Subject: Robot arm for our seam-blowing cells

Hello,

We build cells in which an air torch runs along fabricated seams, and we also load heavy parts in them. We need a floor-standing six-axis industrial robot arm, supplied with its torch. We expect to take 1,500 a year.

The arm must carry 45 kg at the tool flange, tool included, with the load's centre up to 250 mm ahead of the flange and 150 mm off its axis. Reach to the wrist centre is 1.7 m. The three main axes must do at least 100°/s, the next two 170°/s and the flange 250°/s. The waist must turn ±140°, the wrist bend ±110° and the flange turn ±270°. The torch tip must return to within ±0.2 mm.

The torch blows two converging jets at least 350 mm to the side of the flange axis, so that it reaches into frames. Air arrives at 5 bar and the robot's program switches it.

Our floors have four M24 anchors on an 880 mm square. Floor space is 1.4 by 1.1 m, without the arm's sweep. Our fork truck lifts 800 kg, and the robot must go in as one piece. The tool face is ISO 9409-1-100-6-M8. Our controller stands apart. It supplies 200 V servo power, and its three cables end in size 16 B plugs.

The cells are dusty and get splashed, so we ask for IP54. Lines that keep the robot running must not hang where they can snag. If power fails, every axis must hold its load. If control fails at full speed, the three main axes must still be stopped mechanically.

Our fitters must be able to change any motor without taking a joint apart.

Regards,
Cell engineering

The designer's answer:

## What 45 kg at full stretch asks of each axis

A lower arm of 800 mm and a forearm of 900 mm, set 90 mm above the elbow axis, reach 800 + √(900² + 90²) = 1,704 mm. The flange lies 190 mm past the wrist, so the load's centre is up to √(440² + 150²) = 465 mm from the wrist and 2.17 m from the shoulder.

I estimate 66 kg for the lower arm, 66 for the elbow, 22 for the forearm and 12 for the wrist's head.

- J2: 9.81 × (66×0.4 + 66×0.8 + 22×1.4 + 12×1.75 + 45×2.17) = 2,240 N m.
- J3, with the elbow itself taken as balanced: 9.81 × (22×0.6 + 12×0.95 + 45×1.37) = 846 N m.
- J4, J5: 45×9.81×√(0.44² + 0.15²) = 205 N m, plus 8 for the head.
- J6: 45×9.81×0.15 = 66 N m.

| Axis | Needs, N m | Motor × ratio × efficiency | Reducer, rated | Axis peak | Motor rpm at full speed |
|---|---|---|---|---|---|
| J1 | acceleration only | 20×156×0.8 = 2,490 | 2,450 | 4,300 | 3,120 of 3,200 |
| J2 | 2,240 | 2,490 | 2,450 | 4,300 | 3,120 |
| J3 | 846 | 8×144×0.8 = 920 | 980 | 2,300 | 2,880 of 3,000 |
| J4, J5 | 213 | 3.2×127×0.7 = 284 | 268 | 675 | 4,020 of 4,200 |
| J6 | 66 | 2.8×96×0.63 = 169 | 153 | 395 | 4,800 of 5,000 |

At peak, J2 has 2,060 N m left for about 345 kg m². That is 6 rad/s², before the motor's own inertia.

## One leg, and motors kept off the wrist

| Choice | Taken | Weighed against it | Why it loses |
|---|---|---|---|
| Lower arm | one leg beside the elbow | a fork | 320 mm of elbow between two 143 mm legs is 606 mm wide, against 475 with one leg |
| Wrist motors | at the elbow | on the wrist | J5's and J6's motors, 7 kg moved out 0.9 m, add 62 N m to J3, which is already at 92% |
| Cables | through hollow reducers | loops round the joints | loops snag; the price is a spur pair beside each hollow axis |
| Floor joint | 540 mm base on a 985 mm plate | a base cast out to the anchors | a far larger mould, though four M20 within the base carry the load |

## Cables through three turning joints

The main reducers have 70 and 60 mm bores. Steel pipes with acetal guides leave 53 and 43 mm for one harness. It is tied on both sides of each joint at mid-range and lies loose between. J3 is worst: 145° over 0.33 m is 440° a metre, and the chosen cables bear 500°.

## Three motions down one forearm

J4's reducer has a hollow input. A 28 mm tube through it drives J5, and a 12 mm rod inside the tube drives J6 through mitre and spur gears. The rod turns at 4,000 rpm. Over its full 750 mm span it would whirl near 2,600 rpm, so a needle bearing in the tube's coupling halves the span and raises that to about 10,000.

The roll reducer's bearings see 9.81 × (45×1.19 + 22×0.42 + 12×0.77) = 707 N m of tilt, of 1,200 allowed.

## Screws that carry joints in aluminium

Eight M16 on a 196 mm circle hold the lower arm: 4,300/0.098/8 = 5.5 kN of slip each, against roughly 19 kN of friction. Hardened 30 mm washers spread about 130 kN of preload over 466 mm², or 279 MPa of the 280 I allow. No room is left for scatter in tightening, so the torque must be set lower; slip alone needs 5.5/0.15 = 37 kN. Spigots centre each joint, and diamond pins clock it so that the zero returns after service.

## Catching a runaway arm

J1's lug meets a 35 mm pin of S355. At drive peak, 4,300/0.25 = 17 kN on a 68 mm lever gives 280 MPa, so the pin stays elastic. A full-speed blow of about 760 J bends it 14 mm at 55 kN, and it is replaced. That leaves out the rotor's energy and a drive that still pushes: the push alone makes it 760/(55 − 17) = 20 mm. J3 has a 22 mm pin under a rubber cap on the same principle. J2 has rubber buffers on the turret at ±137°, but the elbow meets the floor first: the centre of its reducer, 129 mm in radius, is only 675 − 800 × sin 43° = 129 mm up at 133°. J2's stops must act before the elbow can reach the floor, whichever way the forearm points, and they have to be sized for a full-speed fall with the load, which costs some travel forward. The cabinet must be made lower and shallower until the arm clears it right up to those stops: with the waist turned back, the elbow can now strike it even at 90°, which full reach needs.

## What 1,500 a year asks of each piece

| Pieces | Material | Process | What it asks of the shape |
|---|---|---|---|
| Base | cast iron | sand casting | open underneath, drafted walls |
| Turret | ductile iron | sand casting | sand cores for its undercuts; its weight stays near the waist axis |
| Lower arm, elbow, forearm, wrist castings | A356 | sand casting | sand cores in all but the side arm; the lower arm's hollow is wider than its windows |
| Plate, cabinet, dog ring | S235 | laser, folds, welds | flat blanks |
| Motor cover, cabinet lid and door | DC01 | laser, folds, welds | 2 mm sheet |
| Arm and elbow covers | 5052 | laser | flat |
| Spur gears | 16MnCr5 | hobbed, hardened, flanks honed outside | bore and faces ground first |
| Drive tubes and rod | hardened shaft steel | turned ends, milled keyseats | plain middles |
| Arm and elbow cover gaskets | foam | die cutting | 3 mm in 2 mm rebates |
| Torch and bracket | 6061 | sawn or laser cut, milled | drilled air ways |

Motors, reducers, mitre gears, bearings, seals, sockets, valve and air fittings are bought.

## Air to a flange that turns 320° each way

A rotary union on the flange keeps the hose from winding round J6. Air then passes a filter and a metering block to two nozzles, which lean 3° toward each other.

## Building it and changing motors

The waist reducer goes into the turret, which is bolted to the base from below. The shoulder reducer and both motors follow, then the arm, elbow and forearm with the other four motors. The harness is threaded from the turret both ways before the wrist goes on. Covers, plate and torch come last. Four eyebolts in the plate take a four-leg sling, since a lift by one would tip the robot.

The J1 motor is clocked 30° to the rear and the J2 motor 40° to the front, so either leaves with the other in place. J3's motor leaves through the elbow's side window and the wrist motors through its rear window. The arm must be propped first, because the brake leaves with its motor. The manual shows how, and goes with every robot. The load comes off first. For J2 and J3 a hoist then holds the forearm from above, behind its wrist flange, and for J2 a second one holds the lower arm below the elbow. For J4, J5 and J6 the wrist's head and the torch rest on a stand. All six reducers are greased from outside.

## Check against the brief

| Target | Verdict |
|---|---|
| 45 kg with the stated offsets | missed until the lower arm's neck, which has no fatigue margin, is thickened; J3 is at 92% and J2 at 91% of rated torque on estimated link masses, without the thicker neck, so the links must be weighed; the neck and the bearings of the J5 and J6 reducers are to be tested |
| Reach 1.7 m | 1,704 mm, but missed over the present cabinet, which the elbow can strike at 90° |
| Speeds | met: 120, 190 and 300°/s |
| Travel | met: waist ±165°, bend ±125°, flange ±320° |
| ±0.2 mm at the torch | to be tested |
| Jets 350 mm aside | met, 422 mm |
| 5 bar, switched air | switching met by the solenoid valve, after a regulator; pressure at the jets unknown, as one 4 mm hose bore feeds two 4 mm nozzles: the drop must be worked out, and hose or nozzles resized to suit |
| Anchors, tool face, 200 V, plugs | met: 26 mm holes on 880 mm, six M8 on 100 mm, 200 V motors, three 16 B sockets |
| Floor 1.4 × 1.1 m | met, 1.23 × 0.99 m |
| 800 kg | not shown: 730 kg is an estimate without the thicker neck and J2's new stops; to be weighed with them, and the plate lightened if it is over |
| IP54 | to be tested |
| No snagging | met for motor lines; the tool's hose and valve lead run outside |
| Holding without power | met; J2's brake gives 35×156 = 5,460 N m before losses, J3's 14×144 = 2,016, J4's and J5's 3.2×127 = 406, J6's 3.2×96 = 307 |
| Mechanical stops | missed for J2, whose elbow meets the floor or the cabinet before the buffers act; J1's and J3's pins are sized without rotor and drive, to be recalculated with both before release, then tested |
| Motor change | met |
| 1,500 a year | processes chosen for it; not costed |

Trade-offs I accept, save where a change is named:

- J6's gear train has about 1.2 arcmin of play, or 0.15 mm at the torch tip. This stays open: J1's spur pair adds 0.2/98/35 × 1.95 m = 0.11 mm, and the play of all axes and reducers must be summed against ±0.2 mm.
- The lower arm's open neck sees an estimated ±60 MPa at J1's peak, about the alloy's fatigue limit. It needs a strain test. Before that its walls must be thickened to bring the stress to 60/1.5 = 40 MPa or less, since a crack would drop the arm; J2 has to carry the added weight.
- J4 and J6 have controller limits only.
- When the arm reaches over its present cabinet, with the waist past 90° or −150°, J2 is held under 90°. That doesn't protect the elbow: at 85° its centre is 218 mm above the cabinet, and its corner reaches about 270 mm. The limit must come down until the cabinet is changed.
- Encoder batteries must be changed with the controller on, or the axes need mastering again.

Open points, not yet in the model that follows:

- J2's stops, the cabinet, the lower arm's neck and the recalculation of J1's and J3's pins hold up its release.
- The air's pressure drop, the sum of the play and the torque of the lower arm's M16 screws are still to be worked out.

design.py (build123d, millimetres) builds the pieces and their assembly, and ends with product, the parts list, where each made piece names the folder of its shop programs. Part 1 of 6:

FILE: design.py
import math
from functools import cache
from typing import NamedTuple

from build123d import *


X, Y, Z = Vector(1, 0, 0), Vector(0, 1, 0), Vector(0, 0, 1)

# ---- Axes. Each moving link has a frame of its own: x forward, y to the robot's left, z up.
SHOULDER_Z, ARM_LENGTH, ELBOW_RISE, FOREARM_LENGTH, FLANGE_X = 650, 800, 90, 900, 190
POSE = {"J1": -52, "J2": 0, "J3": 7.5, "J4": -26, "J5": 13, "J6": 20}
# The controller's limits. Only where the arm reaches forward over its own cabinet, with J1 over 90 or under -150, it holds J2 under 90
RANGE = {"J1": (-165, 165), "J2": (-90, 120), "J3": (-220, 70), "J4": (-190, 190), "J5": (-125, 125), "J6": (-320, 320)}
STOPS = {"J1": (-167, 167), "J2": (-137, 137), "J3": (-222, 72)}  # J5 meets the wrist's pads just past its limits; J4 and J6 have none

# ---- Shop sizes
STOCK, DRAFT, LEAD_IN, TOOLING_D = 3, 1, 0.5, 6.6
PITCH = {3: 0.5, 4: 0.7, 5: 0.8, 6: 1, 8: 1.25, 10: 1.5, 12: 1.75, 16: 2, 20: 2.5}
TAP_DRILL = {3: 2.5, 4: 3.3, 5: 4.2, 6: 5, 8: 6.8, 10: 8.5, 12: 10.2, 16: 14, 20: 17.5}
CLEAR = {3: 3.4, 4: 4.5, 5: 5.5, 6: 6.6, 8: 9, 10: 11, 12: 13.5, 16: 17.5, 20: 22}
HEAD = {3: (5.5, 2.5), 4: (7, 3), 5: (8.5, 4), 6: (10, 5), 8: (13, 6), 10: (16, 8), 12: (18, 10), 16: (24, 14), 20: (30, 17)}  # ISO 4762: across, key
WASHER = {8: (8.4, 15, 1.6), 12: (13, 24, 2.5), 16: (17, 30, 3)}  # ISO 7092, ISO 7089, 300 HV: bore, outside, thickness
SCREW_LENGTHS = (20, 25, 30, 35, 40, 45, 50, 55, 60, 70, 80)
SLIP, PILOT_PLAY, PRESS, PIN_PRESS, SHIM = 0.02, 0.06, 0.08, 0.03, 0.5
CENTRING_PLAY, BOND_PLAY, TUBE_PRESS = 0.03, 0.04, 0.05  # of the pilots that set a spur pair's centres; for retaining compound; of the drive tubes in their coupling
# Pilots (0.055), hardening (0.05) and the bores' places (0.03) together take 0.1 of a spur pair's backlash at worst, which leaves 0.1 at module 2 and 0.05 at 1.5.
# The shop has no gear grinder: a gear maker hones the hardened flanks to ISO 1328 grade 6, on the ground bore and faces
SPUR_BACKLASH, MITRE_BACKLASH = 0.1, 0.04  # of a mesh, in modules; each gear is thinned by half of it
FOAM_T, FOAM_W, REBATE = 3, 6, 2  # a cover's gasket of closed-cell foam lies in a rebate round its window, and the cover bears on metal
GREASE_THREAD, ZERO_SLOT = 8, (3, 2)  # the slot's width and depth
LOCK_NUT = (10, 0.75, 18, 4)  # DIN 981 KM 0: thread, pitch, outside, thickness
SHAFT_CLIP = {25: (23.9, 1.2, 31), 50: (47, 2, 58), 55: (52, 2, 63), 65: (62, 2.5, 74)}  # DIN 471: groove, thickness, outside
BORE_CLIP = {19: (19.8, 1, 17.2), 47: (49.5, 1.75, 42)}  # snap ring SB, DIN 472: groove, thickness, inside

# ---- Plate, base and cabinet
PLATE_SIDE, PLATE_T, PLATE_Y, PLATE_HOLES = 985, 25, -50, 880
BASE_SIDE, BASE_TOP, BASE_WALL, FOOT_T, CORNER, RELIEF_W, RELIEF_H = 540, 177, 16, 26, 92, 250, 7
BOSS_D, BOSS_TOP, BOSS_SKIRT, CABLE_HOLE, RECESS_Z, RECESS_SIZE = 312, 203, 40, 100, 140, (52, 34)
NECK_W, NECK_Y, NECK_HOLE_Z, NECK_WINDOW = 260, 360, 85, (150, 104)  # a hand reaches the ties through the window
ANCHORS = [(x, y, FOOT_T - 1) for x in (-238, 238) for y in (-222, 222)]
EYE_SEATS, EYE_WASHER_T = [(x, y, PLATE_T) for x in (240, -240) for y in (-308, 308)], 8  # M20, for a four-leg sling; the eyes turn clear of the base's foot
# The stop pin stays elastic under the drive's peak, 17 kN. At about 55 kN it bends, takes the 760 J of the loaded arm at full speed in 14 mm, and is replaced.
STOP_Y, STOP_D, STOP_Z, STOP_COLLAR, STOP_BOSS_D = 250, 35, (105, 180, 275), (45, 5), 80  # z of its foot, of its seat and of its top
STOP_RIB_W, STOP_RIB_R = 30, 8  # the socket lies in a rib that tapers to both sides of the neck: its width there, and its root fillet
BATTERY_AT, BATTERY_BODY, BATTERY_PITCH = (BASE_SIDE / 2 - 4, -105, 100), 76, 88
REGULATOR_AT, REGULATOR_PITCH = (-BASE_SIDE / 2 + 4, -100, 135), 64
SHEET, BEND_R = 2, 2
CABINET_T, CABINET_X, CABINET_Z, CABINET_DEPTH, DOOR_DEPTH = 3, (-337, 297), (20, 502), 320, 45
DOOR_PLAY, DOOR_RIM, DOOR_GASKET_W, LID_X = 1, 36, 28, (-290, CABINET_X[1])  # the door's skirt laps the cabinet's left end; the lid closes its rear
CABINET_RIM, LID_GASKET_T, LID_GAP, WELD_GAP = 26, 2, 1.7, 0.1
# Two plates close the cabinet's window round the harness. Their foam seals on the wall, on each other and on the harness's glue-lined shrink sleeve
ENTRY_WINDOW, ENTRY_LAP, ENTRY_HOLE, ENTRY_FOAM_T, ENTRY_STANDOFF = (136, 84), 9, 27, 8, (7.1, 8)
ENTRY_SCREWS = [(x, z) for x in (-82, 82) for z in (8, 32)]
SOCKET_Z, SOCKET_CUT, SOCKET_PITCH = {"Power socket": 110, "Wrist socket": 250, "Signal socket": 390}, (36, 86), (32, 103)  # size 16 B
SOCKET_Y, SOCKET_FLANGE_T, SOCKET_TAIL = 630, 5, 10
EARTH_BAR_AT, EARTH_BAR_T, EARTH_BAR_PITCH, EARTH_WAYS = (190, 215), 10, 100, (11, 8)  # ways and their pitch
BOARD_AT, BOARD_SIZE, BOARD_PITCH, STANDOFF = (-40, 330), (130, 70), (120, 60), 10
BOARD_PLUGS = {**{f"J{n + 1}": (36 * (n % 3 - 1), 24 - 22 * (n // 3)) for n in range(6)}, "J7": (24, -23), "J8": (-38, -23)}
EARTH_AT, LID_EARTH_AT, DOOR_EARTH_AT = {"cabinet": (190, 62), "lid strap": (-170, 70), "door strap": (-235, 70)}, (-160, 70), (480, 90)
EARTH_WASHER_T, TERMINAL_T, AIR_INLET_AT = 0.6, 1, (-215, 250)

# ---- Turret
WAIST_Z, TABLE_Z, TABLE_TOP, TABLE_R, TABLE_REAR, TABLE_RIGHT, LEDGE_Y = 290, 286, 307, 229, -172, -197, 183
TURRET_SPLIT, WALL_Y, WALL_X, HUB_R, HUB_Y, SHOULDER_Y = 134, (120, 146), 170, 183, (110, 183), 160
CHEEK_X, CHEEK_END, RAIL_Z = (150, 165), -93, (408, 438)
BRACKET = [(-106, 288), (106, 288), (106, 328), (60, 364), (-60, 364), (-106, 328)]
BRACKET_Y, BUFFER_Y, SHOULDER_BUFFER = 226, 196, (52, 32, 8)
TABLE_TOOLING = [(128, -130), (100, -175), (-80, -188), (-110, -185)]  # holes that hold it on the mill
WALL_TOOLING = [(s * x, z) for s in (1, -1) for x, z in ((122, 494), (100, 474), (70, 464))]  # holes that hold it on the mill
COLUMN_RIB, RIB_Y, RIB_STEP = [(134, 300), (171, 300), (171, 772), (132, 772), (153, 700), (153, 600), (134, 580)], 76, (92, 630)  # above the step it lies behind the J2 motor's flange
COLUMN_POCKET, COLUMN_POCKET_X, LEDGE_HOLE, CHEEK_SCREW = (94, 127, 322, 566), 145, (122, 163), (CHEEK_X[1] - 7, -46, 378)
DOG_R, DOG_T, DOG_ARC, DOG_BOLT_R, DOG_BOLTS, DOG_DOWELS = (180, 229), 20, (-58, 33), 205, (-52, -26, -13, 13, 26), (-39, 0)
LUG_X, LUG_W, LUG_H = (186, 286), 60, 35
HOOD = [(178, 405), (178, 800), (172, 846), (150, 888), (108, 922), (45, 938)]
HOOD_Y, HOOD_LOW_Y, HOOD_STEP_Z, HOOD_NOTCH_Z, HOOD_BEND_R = (-232, 183), (-201, 93), 650, 760, 40
HOOD_SCREWS = [(-185, 421), (-93, 421), (0, 421), (104, 776), (168, 776)]

# ---- Lower arm: sections (y, radius of the hub, half width of the beam)
ARM_INNER = [(187, 200.5, 98.5), (260, 202, 100)]
ARM_OUTER = [(260, 202, 100), (268, 199, 99.7), (277, 188, 99.3), (288, 169, 98.8), (299, 149, 98.2), (309, 135, 97), (316, 128, 94), (320, 124, 88)]
ARM_ROOM = [(200, 187, 86), (256, 187, 86), (306, 108, 84)]
ARM_WAIST_Z, ARM_CROWN_Z, ARM_LEDGE_Z, ARM_NECK_Y, ARM_PAD_Y, ARM_COVER_T, ARM_COVER_R = 320, 808, 615, 248, 330, 5, 6
BELL_R, BELL_Y, ARM_FLOOR_Y, ARM_WINDOW, ARM_TIE_Z = 184, 247, (280, 265), 66, (140, 175)
# The open neck hands its twist to the closed beam through the upper window's round corners and an arch at the end of its floor.
UPPER_WINDOW_R, ARCH_HALF, ARCH_Z, ARCH_R = 40, 88, 595, 50
LEDGE_SLOPES, LEDGE_R = (50, -35), 18  # of the ledge's rear and front flank, which stop J3; its front corner
EYE_AT, EYE_SIZE, EYE_BORE, EYE_PITCH = (0, 268, 640), (59, 30, 42), 30, 40  # the harness turns freely in it; DIN 3015-1 group 4
LOWER_COVER, UPPER_COVER = (96, -14, 256), (95, ARM_CROWN_Z, 535)  # half width, centre of the round end, square end
LOWER_COVER_SCREWS = [*[(x, z) for x in (-79, 79) for z in (10, 127, 244)], (-28, -92), (28, -92), (-70, -50)]
UPPER_COVER_SCREWS = [*[(x, z) for x in (-79, 79) for z in (552, 668, 784)], (-28, 886), (28, 886), (72, 846), (-65, 765)]

# ---- Elbow
ELBOW_SIDE = [(152, -204), (152, 216), (-177, 216), (-177, -121), (-94, -204)]
ELBOW_END = [(175, -230), (175, 162), (100, 222), (-75, 222), (-147, 170), (-147, -230)]
ELBOW_FACETS = [((160, 40, 220), (1, 0.36, 0.14)), ((160, -35, 220), (1, -0.36, 0.14))]  # the front's upper corners run in toward the nose
ELBOW_WALL, ELBOW_Y, ELBOW_REAR, ELBOW_RIGHT, ELBOW_TOP = 11, 171, -172, -145, 218
NOSE_R, NOSE_X, ELBOW_EDGE_R, ELBOW_BUFFER, ELBOW_BUFFER_SIZE = 101, 180, 20, (162, 24), (42, 32)
TRANSPORT_AT = Vector(148, 146, -28)
TRANSPORT_BOSS = (26, 22)  # depth and width of the boss inside, which keeps the transport thread blind
NOSE_STOCK = 9  # as cast, the nose stands beyond the buffer's boss
# The pin under the buffer stays elastic under the drive's peak, 16 kN. At about 40 kN it bends, takes the 220 J of the loaded forearm
# at full speed in 17 degrees, and is replaced; its socket then bears 200 MPa.
ELBOW_PIN_D, ELBOW_PIN_Z, ELBOW_PIN_GROOVE, BUFFER_BOSS_X, BUFFER_BOSS_R = 22, (-55, 29), (20, -38, 9), 152, 34  # z from the socket's mouth
MOTOR_WALL, GEAR_CASE_X, WRIST_MOTOR_ANGLES = (60, 74), 150, {"J4": 45, "J5": 130, "J6": 210}
PANEL_X, PANEL_Z, PANEL_SIZE, PANEL_WINDOW, COVER_T = 155, -116, (250, 116), (196, 64), 3
PANEL_SCREWS = [(y, PANEL_Z + z) for y in (-113, 0, 113) for z in (-45, 45)]
PANEL_LAND = [(-126, -190), (126, -190), (166, -40), (-126, -40)]
PANEL_SOCKET_Y, PANEL_AIR_Y = 35, 82
REAR_WINDOW = [(-112, -30), (126, -30), (126, 160), (97, 195), (-82, 195), (-112, 173)]
REAR_COVER = [(-132, -52), (152, -52), (152, 172), (132, 204), (100, 213), (-85, 213), (-132, 179)]  # one corner stands over the housing's bevel
REAR_SCREWS = [*[(y, z) for y in (-123, 140) for z in (-20, 70, 160)], *[(y, 206) for y in (-78, 8, 94)], (-36, -42), (52, -42)]
SIDE_WINDOW = [(80, -166), (80, 70), (-138, 70), (-138, -100), (-72, -166)]
SIDE_SCREWS = [(92, -160), (92, -45), (92, 70), (-30, 82), (-150, 70), (-150, -95), (-60, -178)]
VALVE_X, VALVE_Y, VALVE_Z, COIL_X = (161, 234), (23, 53), (267, 328), 192
VALVE_PORT_Z, AIR_THREAD, FITTING_LENGTH = {"work": 310, "supply": 293, "exhaust": 276}, (10, 1, 7), 26  # the thread's diameter, pitch and length
POST_T, POST_X, POST_ARM_Z, POST_TIE_Z = 5, (60, 84), (274, 302), 267
VALVE_FOOT, VALVE_SCREWS = [(sum(POST_X) / 2, y) for y in (-48, -12)], [(x, 284) for x in (178, 204)]
FOOT_Y, TONGUE_X, TONGUE_END, TONGUE_TIES = (-60, -2), (24, 54), 78, {"coil": 63, "supply": 43}  # a tongue of the foot holds the valve's lead and air

# ---- Forearm and wrist, from the wrist centre
ROOT_X, ROOT_T, ROOT_R, TUBE_R, TUBE_WALL = -628, 10, 78, (61, 43), 9
WRIST_X, WRIST_FLANGE_T, WRIST_FLANGE_R, WRIST_BOLT_R = -152, 13, 60, 52
WRIST_NECK_R, NOTCH_X, NOTCH_Z, BARREL_R, BEND_Y = 52, (-137, -55), 41.5, 49, -60
JOURNAL_D, JOURNAL_Y, SLEEVE_D, SLEEVE_COLLAR, COLLAR_SEAL = 40, (56, 78), 72, (84, 8), (87.2, 2.4)
JOURNAL_STEP = (42, 65.5)  # diameter and end of the seal sleeve's seat; the sleeve passes clear over the bearing's
COLLAR_RECESS = SLEEVE_COLLAR[1] / 2 - 0.03  # the wrist's bolts nip the collar
SWING_SEAL, TUBE_SEAL, ROD_SEAL, THIN_BEARING = (48, 62, 7), (28, 42, 7), (12, 16, 3), (25, 37, 7)  # bore, outside, width
SWING_Y, GEAR_FLOOR_Y, YOKE_X, YOKE_END, TWIST_X, SIDE_ARM_T = (58, 103), 82, (87, 109), -111, 133, 16
GEAR_COVER = [(-30, -20), (-20, -36), (56, -43), (132, -36), (132, 36), (56, 43), (-20, 36), (-30, 20)]
GEAR_COVER_SCREWS = [(x, s * z) for x, z in ((-14, 28), (57, 35), (122, 28)) for s in (-1, 1)]
YOKE_SCREWS = [(98, z) for z in (-44, -15, 15, 44)]
CROSS_BEARING_Y, CROSS_GEAR_Y, SMALL_HUB = (32, 66), (85, 97), 18
CAP_D, CAP_T, CAP_BOLT_R, YOKE_DOWELS = 39, 3, 16.5, [(98, z) for z in (-29.5, 29.5)]
TUBE_END, TUBE_SHOULDERS, WHEEL_X = 98.5, (131, -78), {"J4": 128, "J5": 100, "J6": 80}  # elbow end and wrist end
ROD_BEARING, ROD_SPACER = (10, 19, 5), (10, 13, 3)  # bore, outside, width
ROD_BALL_CIRCLE, ROD_BALL_D = 14.5, 2.4
COUPLING_D, COUPLING_GRIP, COUPLING_RELIEF, STEADY_LENGTH = 32, 30, 4, 14
CARTRIDGE_D, CARTRIDGE_Y, CARTRIDGE_FLANGE, CARTRIDGE_BOLT_R = 40, (29, 74), 56, 24  # its bore passes the mitre gear; y of its end and of its seat
FLANGE_D, FLANGE_RECESS, FLANGE_BOLT_R = 125, 63, 50  # ISO 9409-1-100-6-M8
TOOL_DOWEL, TOOL_DOWEL_HOLE = (8, 28), 8.1
TIE_BAR_W, TIE_BRACKET_W, TIE_BAR_T, TIE_BAR_PITCH, TIE_EARTH_X, TIE_REACH = 20, 30, 5, 20, 37, {"Short": 60, "Long": 150}
TIE_OFFSET, TIE_RISE = {"base": 17, "arm": 12}, {"turret": (90, 115), "shoulder": (185, 210), "elbow": (118, 136)}  # the harness is thinner past the turret's motors
HOSE_D, HOSE_CLIP_AT, HOSE_CLIP_REACH = 8, (0, YOKE_END - SIDE_ARM_T - 6, 14), 14
HOSE_TAB_R, LUG_PAD, WRIST_PAD = 70, (60, 32, 10), (62, 52, 2)

# ---- Torch, from the middle of its bracket's back: y along the torch, z away from the flange
UNION_T, UNION_R, UNION_LENGTH, UNION_TURN, UNION_STEM = 8, (67, 75), 23, 195, (16, 85, Vector(101, 0, -68))  # the stem's width, outer radius and port
TORCH_T, TORCH_FOOT_R, TORCH_BEVEL, TORCH_GRIP = 15, 68, 1.5, 6
TORCH_W, TORCH_EDGE_R, TORCH_Y, TORCH_REST_Z = 40, 3, (162, 190, 282, 303), (-9, 0.5)  # y of its tail, of the lap's end, of its nose and of the nozzles' rest
TORCH_FLANK = [(56, 118, 60), (TORCH_W / 2, 166, 20), (TORCH_W / 2, TORCH_Y[1] - 0.5, 3)]
NOZZLE_D, NOZZLE_LENGTH, NOZZLE_SPIGOT, NOZZLE_AT, NOZZLE_LEAN = (12, 6.5), 140, (8, 16), (11, 7), 3  # at root and tip; x and z of its root
DRIVE_BODY = [(88, 18, 60, -38, 2, 8), (91, 14, 65, -43, 8, 10), (100, 8, 68, -46, 13, 11), (128, -16, 64, -48, 13, 11), (150, -18, 56, -48, 11, 11), (172, -19, 44, -45, 8, 10), (182, -19, 36, -41, -6, 7)]  # y, x, z, corner
DRIVE_NOSE = [(180, -15, 32, -38, -9, 6), (187, -15, 32, -38, -9, 6), (190, -19, 38, -41, -5, 8), (200, -20, 39, -40, -4, 9), (236, -20, 35, -30, -6, 7), (243, -19, 33, -27, -8, 6), (245, -17, 31, -25, -10, 5)]
AIR_WAY, NOZZLE_BORE, NOZZLE_WAY, FEED_PITCH, PORT_RING, PORT_RING_DEPTH = 5, 4, 55, 24, (6, 1.5), 1.15
BOWL_THREAD = (12, 1, 6)  # diameter, pitch and length
HEEL_PORT, FILTER_PORT, FILTER_PITCH, FILTER_BOWL, TORCH_PORT = (0, -53), (0, 144), 32, (8, 41, 90), Vector(0, 118, 57)  # the bowl's radius, z and length
LAP_SCREWS, TORCH_SCREW, DRIVE_SCREW, DRIVE_THREAD_DEPTH = [(x, 176) for x in (-9, 9)], Vector(0, 203, 8.5), Vector(34, 108, 8.5), 16


# ---- Drives
class Key(NamedTuple):
    """DIN 6885: width, height, length, depth in the shaft."""
    w: float
    h: float
    length: float
    seat: float


class Gear(NamedTuple):
    module: float
    teeth: int

    @property
    def r(self):
        return self.module * self.teeth / 2

    @property
    def tip(self):
        return self.module * (self.teeth + 2)


class Motor(NamedTuple):
    """An AC servo motor: its flange lies on z = 0, and its shaft points along z."""
    name: str
    rating: str
    side: float
    flange: float
    pilot: float
    bolt_r: float
    screw: tuple
    shaft: tuple
    key: Key
    end_thread: int
    lengths: tuple  # stator, brake, encoder
    grams: tuple  # stator, rotor, bearing, brake, encoder


class Reducer(NamedTuple):
    """A reducer unit: its case stands on z = 0, and its output faces along z."""
    name: str
    bought: str
    r: float
    length: float
    bolt_r: float
    bolts: int
    screw: tuple
    seat: float
    out_r: float
    out_z: float
    out_bolt_r: float
    out_angles: tuple
    out_thread: tuple
    oring: tuple
    ratio: float
    bore: float = 0
    spigot: float = 0
    pilot: float = 0
    body_r: float = 0
    dowels: tuple = ()  # radius, angles
    case_dowel: int = 8

    @property
    def angles(self):
        return spaced(self.bolts, 180 / self.bolts)

    @property
    def dowel(self):
        return 8 if self.spigot else 12

    @property
    def case_dowel_at(self):
        """One dowel between two bolts clocks the case, and with it its zero slot, to the link."""
        return Y * self.bolt_r

    @property
    def port(self):
        """The mouth of the case's grease port, toward the output end."""
        return Vector(self.body_r or self.r, 0, round(0.6 * self.length))


class Stage(NamedTuple):
    """Motor, spur pair and hollow cycloidal reducer of a main axis; z as for the reducer."""
    motor: Motor
    reducer: Reducer
    pinion: Gear
    wheel: Gear
    motor_z: float
    wall_z: float
    teeth_z: tuple
    wheel_screw: tuple

    @property
    def offset(self):
        return self.pinion.r + self.wheel.r


def spaced(count, first=0):
    return tuple(first + 360 * k / count for k in range(count))


SMALL_KEY, TUBE_KEY, WRIST_KEY, MAIN_KEY = Key(3, 3, 16, 1.8), Key(6, 4, 12, 2.5), Key(5, 5, 20, 3), Key(6, 6, 25, 3.5)
MAIN_MOTOR = Motor("Main motor", "6.7 kW, 20 N m at 3200 rpm, with 35 N m brake", 142, 14, 130, 82.5, (10, 25), (22, 50), MAIN_KEY, 8, (215, 48, 42), (11000, 4000, 130, 2000, 500))
ELBOW_MOTOR = Motor("Elbow motor", "2.5 kW, 8 N m at 3000 rpm, with 14 N m brake", 104, 13, 95, 57.5, (8, 25), (19, 40), MAIN_KEY, 6, (165, 42, 38), (4600, 1600, 100, 1000, 350))
WRIST_MOTOR = Motor("Wrist motor", "1.4 kW, 3.2 N m at 4200 rpm, 5000 rpm at most, with 3.2 N m brake", 80, 9, 70, 45, (5, 16), (16, 30), WRIST_KEY, 5, (108, 32, 30), (2000, 700, 60, 500, 200))
SHAFT_COLLAR, END_WASHER_T, END_RECESS = 4, 5, 3
BEARING_FLOAT = 0.3  # a motor's front bearing locates its rotor, and the rear one floats

# The reducers are built to this robot's bolt circles; each O-ring lies inside its bolts. The main one is rated between the hollow catalogue
# units RV-200C, 1960 N m, and TS 300, 2940 N m; the others have the ratings of RV-100C, CSG-40 and CSG-32
MAIN_REDUCER = Reducer("Main reducer", "hollow cycloidal reducer, 320 across, 35:1, 2450 N m, 4300 at peak", 160, 84, 143, 12, (12, 80), 60,
                       115, 92, 98, (0, 36, -36, 108, -108, 144, -144, 180), (16, 30), (260, 3), 35, bore=70, dowels=(98, (72,)), case_dowel=12)
ELBOW_REDUCER = Reducer("Elbow reducer", "hollow cycloidal reducer, 258 across, 36:1, 980 N m, 2450 at peak", 129, 51, 117, 16, (10, 70), 51,
                        90, 69, 54, spaced(8, 22.5), (12, 23), (208, 2), 36, bore=60, dowels=(75, (0,)))
ROLL_REDUCER = Reducer("Roll reducer", "hollow strain wave reducer unit size 40, 80:1, 268 N m, on two preloaded 71822 bearings for 1200 N m of tilt, 2400 at peak", 98, 78, 87, 16, (10, 35), 16,
                       60, 92, 70, spaced(16, 11.25), (8, 12), (135, 2), 80, bore=34, spigot=124, pilot=108, body_r=77, dowels=(70, (225,)))
BEND_REDUCER = Reducer("Bend reducer", "strain wave reducer unit size 40, 80:1, 268 N m", 83, 46, 74, 16, (6, 55), 39,
                       60, 51, 46, spaced(8, 22.5), (8, 15), (128, 2), 80, spigot=120, pilot=50, dowels=(46, (0,)), case_dowel=6)
TWIST_REDUCER = Reducer("Twist reducer", "strain wave reducer unit size 32, 80:1, 153 N m", 75, 35, 68.5, 12, (5, 45), 35,
                        50, 39, 38.5, spaced(8, 22.5), (6, 13), (118, 2), 80, spigot=110, pilot=50, dowels=(38.5, (180,)), case_dowel=6)
SPIGOT_H, PILOT_H, SLEEVE_OVER, LIP_SQUEEZE = 5, 4, 56, 0.11
CASE_TURN = {"J1": 90, "J2": -80, "J3": 90, "J4": 180, "J5": 180, "J6": 90}  # where each case has its grease port and zero slot
# The J1 motor stands toward the rear and the J2 motor toward the front, so that either comes out with the other in place.
MOTOR_TURN = {"J1": (30, 160), "J2": (40, -115), "J3": (0, 0)}  # round the axis, and round its own shaft

MAIN = Stage(MAIN_MOTOR, MAIN_REDUCER, Gear(2, 22), Gear(2, 98), -70, -47, (-36, -12), (6, 35))
ELBOW = Stage(ELBOW_MOTOR, ELBOW_REDUCER, Gear(1.5, 24), Gear(1.5, 96), -57, -35, (-27, -10), (6, 25))
WRIST_PINION = {joint: Gear(1.5, teeth) for joint, teeth in (("J4", 34), ("J5", 34), ("J6", 40))}
WRIST_WHEEL = {joint: Gear(gear.module, 88 - gear.teeth) for joint, gear in WRIST_PINION.items()}
CROSS_GEAR, IDLER = Gear(1.5, 28), Gear(1.5, 36)
WHEEL_W, PINION_LENGTH = 14, {"J4": 81, "J5": 51, "J6": 31}
LARGE_MITRE, SMALL_MITRE = Gear(2, 32), Gear(2, 18)
MITRE_SEAT = {LARGE_MITRE: (25, 37, 54), SMALL_MITRE: (10, 14, 32)}  # bore, toe, and the shoulder behind its shim, from the apex
IDLER_X = CROSS_GEAR.r + IDLER.r
CROSS_X = 2 * IDLER_X
WRIST_DOWEL, DOG_DOWEL, DOG_DOWEL_HOLE, IDLER_PIN = (8, 20), (12, 28), 12.1, (12, 36)
DIAMOND_PIN = {12: 24, 8: 20, 6: 16}  # diameter: length. Beside a spigot or a round dowel it only clocks, and leaves their distance free
DIAMOND_PLAY, PIN_POSITION = 0.02, 0.07  # the head's play in its hole, and the zone in which the hole's axis lies
IDLER_PIN_DEPTH, NEEDLE_DEPTH, GASKET_T, GASKET_GAP, GUIDE_PLAY = 15.2, 14.5, 0.5, 0.4, 0.5

# Rated and peak N m, degrees a second, and the axis that the motor also turns with. Rated is the lesser of the reducer's figure and motor x ratio x efficiency.
RATING = {"J1": (2450, 4300, 120),  # 20 x 155.9 x 0.8, at 3120 rpm
          "J2": (2450, 4300, 120),
          "J3": (920, 2300, 120),  # 8 x 144 x 0.8, at 2880 rpm
          "J4": (268, 675, 190),  # 3.2 x 127 x 0.7, at 4020 rpm
          "J5": (268, 675, 190, "J4"),
          "J6": (153, 395, 300, "J5")}  # 2.8 x 96 x 0.63, at 4800 rpm; this motor turns with J4 as well


# ---- Planes, places and sketches
def xy(z):
    return Plane.XY.offset(z)


def xz(y):
    return Plane.XZ.offset(-y)


def yz(x):
    return Plane.YZ.offset(x)


def frame(at, z, x=None):
    z = Vector(z)
    return Plane(at, x_dir=x or (Y if abs(z.Y) < 0.5 else X).cross(z).cross(-z), z_dir=z).location


def spot(place, *point):
    return (place * Pos(*point)).position


def way(place, direction):
    return spot(place, direction) - place.position


def circle_of(place, r, angles, z=0):
    return [spot(place * Rot(0, 0, a), r, 0, z) for a in angles]


def on(plane, points):
    return [plane.from_local_coords(p) for p in points]


def grid(centre, pitch):
    return [(centre[0] + i * pitch[0] / 2, centre[1] + j * pitch[1] / 2) for i in (-1, 1) for j in (-1, 1)]


def outline(points, r=0, grow=0):
    """A polygon, grown or shrunk, with its corners rounded by r or by a point's third number."""
    corners = [p[:2] for p in points]
    turning = sum(a[0] * b[1] - a[1] * b[0] for a, b in zip(corners, corners[1:] + corners[:1]))
    with BuildSketch() as s:
        Polygon(*(corners if turning > 0 else corners[::-1]), align=None)
        if grow:
            offset(amount=grow, kind=Kind.INTERSECTION)
        if r:
            fillet(s.vertices(), r)
        for p in points:
            if len(p) > 2:
                fillet(s.vertices().sort_by_distance((*p[:2], 0))[0], p[2])
    return s.sketch


def box_outline(u0, u1, v0, v1, r=0):
    return outline([(u0, v0), (u1, v0), (u1, v1), (u0, v1)], r)


def centred(centre, size, r=0):
    return box_outline(centre[0] - size[0] / 2, centre[0] + size[0] / 2, centre[1] - size[1] / 2, centre[1] + size[1] / 2, r)


def discs(*circles, hole=0, blend=0):
    """Overlapping circles (radius, u, v), blended where they meet."""
    with BuildSketch() as s:
        for r, *centre in circles:
            with Locations(tuple(centre) or (0, 0)):
                Circle(r)
        if blend:
            fillet([v for v in s.vertices() if sum(abs(math.dist((v.X, v.Y), c[1:]) - c[0]) < 1e-4 for c in circles) > 1], blend)
        if hole:
            with Locations(tuple(circles[0][1:]) or (0, 0)):
                Circle(hole, mode=Mode.SUBTRACT)
    return s.sketch


def strip(points, t, r):
    """The section of a bent sheet: its outside runs through the points, and the metal lies to their left."""
    ways = [(Vector(*b) - Vector(*a)).normalized() for a, b in zip(points, points[1:])]
    near, far = [], []
    for p, a, b in zip(points, ways[:1] + ways, ways + ways[-1:]):
        q, turn = Vector(*p) + Z.cross(a + b) * (t / (1 + a.dot(b))), a.cross(b).Z
        radii = [(), ()] if abs(turn) < 1e-6 else [(r + t,), (r,)][::1 if turn > 0 else -1]
        near.append((*p, *radii[0]))
        far.append((q.X, q.Y, *radii[1]))
    return outline(near + far[::-1])


# ---- Features; each works on the part that is being built
def spin(profile, place=Location(), mode=Mode.ADD):
    """Revolves a profile of (radius, z) about the z of a place."""
    revolve(place * (Plane.XZ * outline(profile)), Axis(place.position, way(place, Z)), mode=mode)


def band(r0, r1, z0, z1, place=Location(), mode=Mode.ADD, edge=0):
    inner = [(r0, z1 - edge), (r0, z0 + edge)] if edge and r0 else []
    step = edge if r0 else 0
    outer = [(r1 - edge, z0), (r1, z0 + edge), (r1, z1 - edge), (r1 - edge, z1)] if edge else [(r1, z0), (r1, z1)]
    spin([(r0 + step, z0), *outer, (r0 + step, z1), *inner], place, mode)


def prism(sketch, plane, length, mode=Mode.ADD):
    extrude(plane * sketch, length, dir=plane.z_dir, mode=mode)


def drafted(sketch, plane, ahead, behind=0, mode=Mode.ADD, draft=DRAFT):
    """Extrudes from a parting plane, along its normal and against it, with draft both ways."""
    halves = []
    for length, flip in ((ahead, False), (behind, True)):
        if length:
            half = Solid.extrude_taper(sketch.face(), Z * length, draft)
            halves.append(plane * (half.mirror(Plane.XY) if flip == (half.center().Z > 0) else half))
    add(halves[0].fuse(*halves[1:]) if len(halves) > 1 else halves[0], mode=mode)


def pierce(points, out, d, depth):
    add([Solid.make_cylinder(d / 2, depth, Plane(p, z_dir=-out)) for p in points], mode=Mode.SUBTRACT)


def cutter(profile, at, out):
    face = Face(Wire.make_polygon([(r, 0, z) for r, z in profile]))
    return frame(at, out) * Solid.revolve(face, 360, Axis.Z)


class Flat(NamedTuple):
    """A milled face: all that stands over its floor goes. With walls, the cutter stays inside the floor's outline."""
    name: str
    floor: Sketch
    out: Vector
    height: float = STOCK + 1
    tool: float = 63
    walls: bool = False

    def solids(self):
        return [Solid.extrude(f, self.out * self.height) for f in self.floor.faces()]


class Bore(NamedTuple):
    """A round seat from its mouth inward; rough is the diameter that is open before, and a fit gets a lead-in."""
    name: str
    at: Vector
    out: Vector
    d: float
    depth: float
    rough: float = 0
    fit: bool = False
    above: float = 0

    def solids(self):
        r = self.d / 2
        mouth = [(r, -LEAD_IN), (r + LEAD_IN, 0), (0, 0)] if self.fit else [(r, self.above), (0, self.above)]
        return [cutter([(0, -self.depth), (r, -self.depth), *mouth], self.at, self.out)]


class Journal(NamedTuple):
    """A round stub, from its end down to its shoulder."""
    name: str
    at: Vector
    out: Vector
    d: float
    depth: float
    shoulder: float
    lead: bool = True

    def solids(self):
        r, far = self.d / 2, self.shoulder / 2
        end = [(r - LEAD_IN, 0), (r, -LEAD_IN)] if self.lead else [(r, 0)]
        return [cutter([(r, -self.depth), (far, -self.depth), (far, 0), *end], self.at, self.out)]


class Holes(NamedTuple):
    """Like holes: "drill", "ream" or "tap". They start on the floor of their counterbore (diameter, height), if they have one."""
    name: str
    points: list
    out: Vector
    kind: str
    d: float
    depth: float
    counterbore: tuple = ()
    point: float = 140

    @property
    def drill(self):
        """Diameter and full depth of the drilled hole."""
        if self.kind == "tap":
            return TAP_DRILL[self.d], self.depth + 3 * PITCH[self.d]
        return (round(self.d - 0.3, 1), self.depth + 1) if self.kind == "ream" else (self.d, self.depth)

    def solids(self):
        (d, deep), r = self.drill, self.d / 2
        profile = [(0, -deep - d / 2 * math.tan(math.radians(90 - self.point / 2))), (d / 2, -deep)]
        if self.kind != "drill":
            profile += [(d / 2, -self.depth), (r, -self.depth)]
        wide, high = self.counterbore or (0, 0)
        profile += [(r, 0), (wide / 2, 0), (wide / 2, high), (0, high)] if wide else [(r, 0), (0, 0)]
        return [cutter(profile, p, self.out) for p in self.points]


def grown(sketch, by):
    with BuildSketch() as s:
        add(sketch)
        offset(amount=by)
    return s.sketch


def gasket_rebate(window, face, out):
    """The seat of a cover's gasket, sunk in the face round a window."""
    return Flat("gasket rebate", Pos(out * -REBATE) * (face * (grown(window, FOAM_W + 0.5) - grown(window, -2))), out, REBATE, 16, True)


def machine(cuts):
    for cut in cuts:
        add(cut.solids(), mode=Mode.SUBTRACT)


# ---- Where links and drives lie
FLOOR = Rot(0, 0, 90)  # the base's front looks along +x, as in ISO 9787
BASE = FLOOR * Pos(0, 0, PLATE_T)
TURRET = BASE * Rot(0, 0, POSE["J1"] - 90)
ARM = TURRET * Pos(0, 0, SHOULDER_Z) * Rot(0, POSE["J2"], 0)
HEAD_FRAME = ARM * Pos(0, 0, ARM_LENGTH) * Rot(0, POSE["J3"], 0)
FOREARM = HEAD_FRAME * Pos(FOREARM_LENGTH, 0, ELBOW_RISE) * Rot(POSE["J4"], 0, 0)
SWING = FOREARM * Rot(0, POSE["J5"], 0)
TOOL = SWING * Rot(POSE["J6"], 0, 0)

J1_SEAT = frame((0, 0, WAIST_Z), -Z, -Y)  # on the turret
J2_SEAT = frame((0, SHOULDER_Y, SHOULDER_Z), Y, Z)
J3_SEAT = frame((0, ELBOW_Y, 0), Y, -Z)  # on the elbow housing
J4_SEAT = frame((NOSE_X, 0, ELBOW_RISE), X, Y)
J5_SEAT = frame((0, BEND_Y, 0), -Y, X)  # on the wrist housing
J6_SEAT = frame((TWIST_X, 0, 0), X, Z)  # on the swing body
J2_ON_ARM = Pos(0, 0, -SHOULDER_Z) * J2_SEAT
J3_ON_ARM = Pos(0, 0, ARM_LENGTH) * J3_SEAT
ALONG_X, ALONG_Y = frame((0, 0, 0), X, Y), frame((0, 0, 0), Y, X)
WRIST_MOTOR_AT = {j: spot(J4_SEAT * Rot(0, 0, a), WRIST_PINION[j].r + WRIST_WHEEL[j].r, 0, MOTOR_WALL[0] - NOSE_X) for j, a in WRIST_MOTOR_ANGLES.items()}

# Tie bars: z is away from the seat, x along the bar from its first screw
BASE_TIES = [frame((60, y, 94), -Z, -X) for y in (275, 305)]
TURRET_TIE = frame((150, 6, RAIL_Z[1]), Z, -X)
SHOULDER_TIE = frame((90, 82, 638), -Y, -X)
ARM_TIES = [frame((-45, ARM_FLOOR_Y[0] + 5, z), Y, X) for z in ARM_TIE_Z]
ELBOW_TIE = frame((-100, 36, -14), -Y, X)


def tie_screws(place, z=0):
    return [spot(place, x, 0, z) for x in (0, TIE_BAR_PITCH)]


def tie_boss(grow=0):
    return centred((TIE_BAR_PITCH / 2, 0), (TIE_BAR_PITCH + 20 + 2 * grow, TIE_BAR_W + 2 * grow), 6 + grow)


def tie_seat(place):
    return [Flat("tie bar seat", place * tie_boss(3), way(place, Z), tool=16, walls=True),
            Holes("tie bar screws", tie_screws(place), way(place, Z), "tap", 6, 13)]


def motor_plan(joint, stage):
    """Where a main motor stands, seen along its axis."""
    round_axis, round_shaft = MOTOR_TURN[joint]
    return Rot(0, 0, round_axis) * Pos(stage.offset, 0, 0) * Rot(0, 0, round_shaft)


def case_place(joint, seat):
    return seat * Rot(0, 0, CASE_TURN[joint])


def case_port(joint, unit, seat):
    return case_place(joint, seat) * frame(unit.port, X)


def case_dowel_hole(joint, unit, seat):
    return Holes("case dowel", [spot(case_place(joint, seat), unit.case_dowel_at)], way(seat, Z), "ream", unit.case_dowel, DIAMOND_PIN[unit.case_dowel] / 2 + 1)


def dowel_holes(unit, seat):
    return Holes("output dowel", circle_of(seat, *unit.dowels, unit.out_z), way(seat, -Z), "ream", unit.dowel, DIAMOND_PIN[unit.dowel] / 2 + 1)


def zero_slot(place, r0, r1):
    """A slot along the place's x. With the axis at zero, a gauge blade slides into the slots of both its links."""
    width, depth = ZERO_SLOT
    with BuildSketch() as s:
        SlotOverall(r1 + width - r0, width)
    return Flat("zero slot", place * Pos((r0 + r1 + width) / 2, 0, -depth) * s.sketch, way(place, Z), depth + 0.5, width - 1, True)


def grease_way(port, length):
    """The thread of a nipple or plug, and the drilling from it to the gears."""
    return [Holes("grease way", [port.position], way(port, Z), "drill", TAP_DRILL[GREASE_THREAD], length),
            Holes("grease port", [port.position], way(port, Z), "tap", GREASE_THREAD, 11)]


def gear_chamber(stage, seat):
    r = stage.wheel.tip / 2 + 5
    spin([(0, stage.wall_z), (r - 1.2, stage.wall_z), (r, 8), (0, 8)], seat, Mode.SUBTRACT)


def pinion_end(stage):
    return stage.teeth_z[1] - stage.motor_z + 1


def motor_dome(joint, stage):
    with BuildSketch() as s:
        Circle(stage.wheel.tip / 2 + 18)
        with Locations(motor_plan(joint, stage)):
            RectangleRounded(stage.motor.side + 8, stage.motor.side + 8, 14)
    return s.sketch


def stage_cuts(joint, stage, seat, recess):
    """The seats of a main reducer, of its motor and of the seal on its cable pipe."""
    unit, motor, out, flange = stage.reducer, stage.motor, way(seat, Z), seat * Pos(0, 0, stage.motor_z) * motor_plan(joint, stage)
    middle, shaft, wall = spot(seat, 0, 0, stage.motor_z), flange.position, stage.wall_z - stage.motor_z
    floor = pinion_end(stage) + END_WASHER_T - END_RECESS + 2  # the passage ends under the land of the case's O-ring
    return [Bore("reducer seat", spot(seat, 0, 0, recess), out, 2 * unit.r + CENTRING_PLAY, recess, stage.wheel.tip, True),
            Holes("reducer bolts", circle_of(case_place(joint, seat), unit.bolt_r, unit.angles), out, "tap", unit.screw[0], unit.screw[1] - unit.seat + 3),
            case_dowel_hole(joint, unit, seat),
            Flat("motor face", flange * centred((0, 0), (motor.side + 11, motor.side + 11), 16), -out, tool=20, walls=True),
            Bore("seal face", middle, -out, unit.bore + 24, 0, above=STOCK + 1),
            Bore("motor pilot", shaft, -out, motor.pilot, 4, fit=True),
            Bore("pinion passage", shaft + out * 4, -out, stage.pinion.tip + 3, floor - 4),
            Holes("room for the pinion's screw", [shaft - out * stage.motor_z], out, "drill", HEAD[motor.end_thread][0] + 3, 1 - stage.motor_z - floor),
            Bore("seal seat", middle, -out, unit.bore + 15, 8, fit=True),
            Bore("pipe passage", middle + out * 8, -out, unit.bore + 4, wall - 7),
            Holes("motor screws", circle_of(flange, motor.bolt_r, spaced(4, 45)), -out, "tap", motor.screw[0], motor.screw[1] - motor.flange + 2.5)]  # blind, so that no grease passes


# ---- Base
def base_plan(inset=0):
    a, b, n = BASE_SIDE / 2 - inset, BASE_SIDE / 2 - CORNER - inset, NECK_W / 2 - inset
    right = [(b, -a, 10), (b, -b, 24 + inset), (a, -b, 10), (a, b, 10), (b, b, 24 + inset), (b, a, 10), (n, a, 12), (n, NECK_Y + 6 - 1.5 * inset, 10)]
    return outline(right + [(-x, y, r) for x, y, r in right[::-1]])


def stop_rib():
    right = [(STOP_BOSS_D / 2, STOP_BOSS_D / 2, 40), (NECK_W / 2 + 10, STOP_RIB_W / 2)]
    half = right + [(x, -y, *r) for x, y, *r in right[::-1]]
    return Pos(0, STOP_Y) * outline(half + [(-x, y, *r) for x, y, *r in half[::-1]])


def base_room():
    deck = BASE_TOP - BASE_WALL
    with BuildPart() as p:
        prism(centred((0, 0), (2 * BASE_SIDE, 2 * BASE_SIDE)), xy(-STOCK), deck + STOCK)
        drafted(stop_rib(), xy(deck), 0, deck + 8 - STOP_Z[0], Mode.SUBTRACT, 3)
        fillet(p.faces().sort_by(Axis.Z)[-1].inner_wires()[0].edges(), STOP_RIB_R)
        drafted(base_plan(BASE_WALL), xy(-STOCK), BASE_TOP, mode=Mode.INTERSECT, draft=1.5)
    return p.part


@cache
def base_casting():
    deck = BASE_TOP - BASE_WALL
    with BuildPart() as p:
        drafted(base_plan(), xy(-STOCK), BASE_TOP + STOCK)
        fillet(p.edges().group_by(Axis.Z)[-1], 6)
        drafted(centred((0, 0), (BASE_SIDE, BASE_SIDE), 12), xy(-STOCK), FOOT_T + STOCK + 1)
        spin([(0, deck), (BOSS_D / 2 + BOSS_SKIRT, deck), (BOSS_D / 2 + BOSS_SKIRT, BASE_TOP), (BOSS_D / 2 + 1, BOSS_TOP - 10, 8), (BOSS_D / 2, BOSS_TOP + STOCK), (0, BOSS_TOP + STOCK)])
        drafted(centred((0, STOP_Y), (STOP_BOSS_D + 20, STOP_BOSS_D), 20), xy(deck), STOP_Z[1] + STOCK - deck)
        add(base_room(), mode=Mode.SUBTRACT)
        drafted(discs((CABLE_HOLE / 2 + 2,)), xy(deck), 50, mode=Mode.SUBTRACT, draft=2)
        drafted(box_outline(-13, TIE_BAR_PITCH + 13, -13, 43, 9), Plane(BASE_TIES[0]).offset(-70), 70 + STOCK, draft=2)
        for size in ((RELIEF_W, 60), (BASE_SIDE + 20, RELIEF_W)):
            drafted(centred((0, -BASE_SIDE / 2 if size[1] == 60 else 0), size), xy(-STOCK), RELIEF_H + STOCK, mode=Mode.SUBTRACT, draft=10)
        # the core forms the front's recess and the seats of cabinet, battery box and regulator
        prism(centred((0, RECESS_Z), RECESS_SIZE, 4), xz(8 - BASE_SIDE / 2), 10, Mode.SUBTRACT)
        prism(centred((0, NECK_HOLE_Z), (NECK_W + 10, 2 * BASE_TOP)), xz(NECK_Y + 10), 10, Mode.SUBTRACT)
        prism(centred((0, NECK_HOLE_Z), NECK_WINDOW, 30), xz(NECK_Y), 23, Mode.SUBTRACT)
        prism(centred(BATTERY_AT[1:], (106, 106), 9), yz(BATTERY_AT[0]), 5, Mode.SUBTRACT)
        prism(centred(BATTERY_AT[1:], (BATTERY_BODY + 3, BATTERY_BODY + 3), 10), yz(BATTERY_AT[0] - 20), 20, Mode.SUBTRACT)
        prism(centred(REGULATOR_AT[1:], (96, 36), 9), yz(REGULATOR_AT[0] - 5), 5, Mode.SUBTRACT)
    return p.part


CABINET_SCREWS = grid((0, NECK_HOLE_Z + 17), (200, 80))
STOP_SCREWS = circle_of(Pos(0, STOP_Y, STOP_Z[1]), 33, (45, 135))  # out of the line of the blow
BATTERY_SCREWS = grid(BATTERY_AT[1:], (BATTERY_PITCH, BATTERY_PITCH))
REGULATOR_SCREWS = [(REGULATOR_AT[1] + s * REGULATOR_PITCH / 2, REGULATOR_AT[2]) for s in (-1, 1)]
CARRIER_GRIP = 34
CARRIER_BOLTS = circle_of(J1_SEAT, MAIN_REDUCER.out_bolt_r, MAIN_REDUCER.out_angles, MAIN_REDUCER.out_z + CARRIER_GRIP)

BASE_TOOLING = [Holes("tooling holes", [(s * x, y, BASE_TOP) for s in (1, -1) for x, y in ((95, 310), (165, 140))], Z, "drill", TAP_DRILL[GREASE_THREAD], BASE_WALL + 2)]  # they hold it on the mill, and are tapped and plugged after
BASE_CUTS = [
    Flat("feet", xy(0) * (box_outline(-275, 275, -275, NECK_Y + 10) - base_plan(BASE_WALL + 6)), -Z),
    *[Bore("carrier bolt seat", bolt, -Z, 28, 0, above=STOCK) for bolt in CARRIER_BOLTS],
    *[cut for place in BASE_TIES for cut in tie_seat(place)],
    Flat("waist boss", xy(BOSS_TOP) * discs((BOSS_D / 2 + 3,), hole=CABLE_HOLE / 2 - 3), Z),
    Bore("carrier seat", Vector(0, 0, BOSS_TOP), Z, 2 * MAIN_REDUCER.out_r + PILOT_PLAY, BOSS_TOP - WAIST_Z + MAIN_REDUCER.out_z, CABLE_HOLE - 2, True),
    dowel_holes(MAIN_REDUCER, J1_SEAT),
    zero_slot(frame((0, 0, BOSS_TOP), Z, Y), BOSS_D / 2 - 20, BOSS_D / 2),
    Flat("stop seat", xy(STOP_Z[1]) * centred((0, STOP_Y), (STOP_BOSS_D + 24, STOP_BOSS_D + 4)), Z),
    Bore("stop pin's collar", Vector(0, STOP_Y, STOP_Z[1]), Z, STOP_COLLAR[0] + 1, STOP_COLLAR[1]),
    Bore("stop pin's socket", Vector(0, STOP_Y, STOP_Z[1] - STOP_COLLAR[1]), Z, STOP_D, STOP_Z[1] - STOP_COLLAR[1] - STOP_Z[0] + 1, fit=True),
    *[Bore("anchor seat", Vector(anchor), Z, 34, 0, above=STOCK) for anchor in ANCHORS]]
BASE_HOLES = [
    Holes("carrier bolts", CARRIER_BOLTS, -Z, "drill", CLEAR[16], CARRIER_GRIP + 4),
    Holes("anchor bolts", ANCHORS, Z, "drill", CLEAR[20], FOOT_T + 4),
    Holes("stop pin's keepers", STOP_SCREWS, Z, "tap", 8, 18),
    Holes("tooling holes", BASE_TOOLING[0].points, Z, "tap", GREASE_THREAD, 11),
    Holes("cabinet screws", on(xz(NECK_Y), CABINET_SCREWS), Y, "tap", 8, 25),
    Holes("battery box screws", on(yz(BATTERY_AT[0]), BATTERY_SCREWS), X, "tap", 4, 19),
    Holes("regulator screws", on(yz(REGULATOR_AT[0]), REGULATOR_SCREWS), -X, "tap", 6, 19)]


@cache
def make_base():
    with BuildPart() as p:
        add(base_casting())
        machine(BASE_TOOLING + BASE_CUTS + BASE_HOLES)
    return p.part


PLATE_CUTS = [Holes("anchor threads", [(x, y, PLATE_T) for x, y, _ in ANCHORS], Z, "tap", 20, PLATE_T + 5),
              Holes("eyebolt threads", EYE_SEATS, Z, "tap", 20, PLATE_T + 5)]


@cache
def plate_blank():
    with BuildPart() as p:
        with BuildSketch(), Locations((0, PLATE_Y)):
            RectangleRounded(PLATE_SIDE, PLATE_SIDE, 5)
            with GridLocations(PLATE_HOLES, PLATE_HOLES, 2, 2):
                Circle(13, mode=Mode.SUBTRACT)  # floor anchors
        extrude(amount=PLATE_T)
    return p.part


@cache
def make_mounting_plate():
    with BuildPart() as p:
        add(plate_blank())
        machine(PLATE_CUTS)
    return p.part


def rim_screws(middle, size, inset, counts):
    """Screws evenly spaced round the rim of a cover."""
    return [tuple(m + (n / (count - 1) - 0.5) * (side - 2 * inset) for m, n, count, side in zip(middle, (i, j), counts, size))
            for i in range(counts[0]) for j in range(counts[1]) if i in (0, counts[0] - 1) or j in (0, counts[1] - 1)]


CABINET_BACK, DOOR_X = NECK_Y + CABINET_DEPTH, CABINET_X[0] - LID_GAP - SHEET
LID_MIDDLE, LID_SIZE = [sum(ends) / 2 for ends in (LID_X, CABINET_Z)], [b - a for a, b in (LID_X, CABINET_Z)]
DOOR_MIDDLE, DOOR_SIZE = (NECK_Y + CABINET_DEPTH / 2, LID_MIDDLE[1]), (CABINET_DEPTH, LID_SIZE[1])
LID_SCREWS, DOOR_SCREWS = rim_screws(LID_MIDDLE, LID_SIZE, 15, (4, 4)), rim_screws(DOOR_MIDDLE, DOOR_SIZE, DOOR_RIM - DOOR_GASKET_W / 2, (3, 4))
SOCKET_SCREWS = [p for z in SOCKET_Z.values() for p in grid((SOCKET_Y, z), SOCKET_PITCH)]
EARTH_BAR_SCREWS = [(EARTH_BAR_AT[0] + s * EARTH_BAR_PITCH / 2, EARTH_BAR_AT[1]) for s in (-1, 1)]
STANDOFFS = grid(BOARD_AT, BOARD_PITCH) + EARTH_BAR_SCREWS
ENTRY_STANDOFFS = [(x, NECK_HOLE_Z + s * z) for x, z in ENTRY_SCREWS for s in (-1, 1)]
CLINCH, STANDOFF_HOLE, STUD_HOLE, BULKHEAD_D = {4: (5.4, 7.9), 5: (6.4, 8.7)}, 4.2, 5, 14  # a clinch nut's hole and outside


@cache
def make_cabinet():
    (x0, x1), rim = CABINET_X, CABINET_BACK - CABINET_T
    with BuildPart() as p:
        prism(strip([(x0, rim), (x0, NECK_Y), (x1, NECK_Y), (x1, rim)], CABINET_T, CABINET_T), xy(CABINET_Z[0]), LID_SIZE[1])
        prism(centred((0, NECK_HOLE_Z), ENTRY_WINDOW, 26), xz(NECK_Y + CABINET_T), CABINET_T, Mode.SUBTRACT)
        for points, d in ((CABINET_SCREWS, CLEAR[8]), (STANDOFFS, STANDOFF_HOLE), (ENTRY_STANDOFFS, ENTRY_STANDOFF[0]), (EARTH_AT.values(), STUD_HOLE), ([AIR_INLET_AT], BULKHEAD_D + 0.4)):
            pierce(on(xz(NECK_Y), points), -Y, d, CABINET_T)
        for z in SOCKET_Z.values():
            prism(centred((SOCKET_Y, z), SOCKET_CUT, 2), yz(x1 - CABINET_T), CABINET_T, Mode.SUBTRACT)
        pierce(on(yz(x1), SOCKET_SCREWS), X, CLINCH[4][0], CABINET_T)
        prism(doorway(), yz(x0), CABINET_T, Mode.SUBTRACT)
        pierce(on(yz(x0), DOOR_SCREWS), -X, CLINCH[5][0], CABINET_T)
    return p.part


def flat_piece(sketch, t, *holes):
    """A piece of sheet with rows of holes (points, diameter)."""
    with BuildPart() as p:
        prism(sketch, Plane.XY, t)
        for points, d in holes:
            with Locations(*points):
                Hole(d / 2)
    return p.part


def lid_outline():
    return centred(LID_MIDDLE, LID_SIZE, 4)


def cabinet_opening():
    return centred(LID_MIDDLE, [size - 2 * CABINET_RIM for size in LID_SIZE], 8)


def doorway(grow=0):
    return centred(DOOR_MIDDLE, [size - 2 * (DOOR_RIM - grow) for size in DOOR_SIZE], 8)


@cache
def make_cabinet_door():
    """A folded pan; each skirt ends short of the next one's bend, which relieves the corners."""
    (y0, y1), (z0, z1) = [[m + s * (size / 2 + DOOR_PLAY + SHEET) for s in (-1, 1)] for m, size in zip(DOOR_MIDDLE, DOOR_SIZE)]
    edge, relief = DOOR_X + DOOR_DEPTH, SHEET + BEND_R + 1
    with BuildPart() as p:
        for (a, b), plane, length in (((y0, y1), xy(z0 + relief), z1 - z0), ((z0, z1), xz(y1 - relief), y1 - y0)):
            prism(strip([(edge, b), (DOOR_X, b), (DOOR_X, a), (edge, a)], SHEET, BEND_R), plane, length - 2 * relief)
        pierce(on(yz(DOOR_X), DOOR_SCREWS), -X, CLEAR[5] + 1, SHEET)
        pierce(on(yz(DOOR_X), [DOOR_EARTH_AT]), -X, STUD_HOLE, SHEET)
    return p.part


@cache
def make_door_gasket():
    return flat_piece(doorway(DOOR_GASKET_W) - doorway(), LID_GASKET_T, (DOOR_SCREWS, CLEAR[6]))


@cache
def make_cabinet_end():
    inset, rim = CABINET_T + WELD_GAP, CABINET_BACK - CABINET_T
    x0, x1 = CABINET_X[0] + inset, CABINET_X[1] - inset
    return flat_piece(outline([(x0, rim), (x0, NECK_Y + inset, CABINET_T), (x1, NECK_Y + inset, CABINET_T), (x1, rim)]), CABINET_T)


@cache
def make_cabinet_frame():
    return flat_piece(box_outline(*CABINET_X, *CABINET_Z, 2) - cabinet_opening(), CABINET_T, (LID_SCREWS, CLINCH[5][0]))


@cache
def make_lid_gasket():
    return flat_piece(lid_outline() - cabinet_opening(), LID_GASKET_T, (LID_SCREWS, CLEAR[6]))


@cache
def make_entry_plate():
    half = ENTRY_SCREWS[-1][0] + 7
    return flat_piece(box_outline(-half, half, 0.3, ENTRY_WINDOW[1] / 2 + ENTRY_LAP + 1, 3) - discs((ENTRY_HOLE / 2 + 4,)), CABINET_T, (ENTRY_SCREWS, CLEAR[4]))


@cache
def make_entry_seal():
    half, height = (size / 2 + ENTRY_LAP for size in ENTRY_WINDOW)
    return flat_piece(outline([(-half, -0.5), (half, -0.5), (half, height, 20), (-half, height, 20)]) - discs((ENTRY_HOLE / 2,)), ENTRY_FOAM_T)


@cache
def make_cabinet_lid():
    return flat_piece(lid_outline(), SHEET, (LID_SCREWS, CLEAR[5] + 1), ([LID_EARTH_AT], STUD_HOLE))
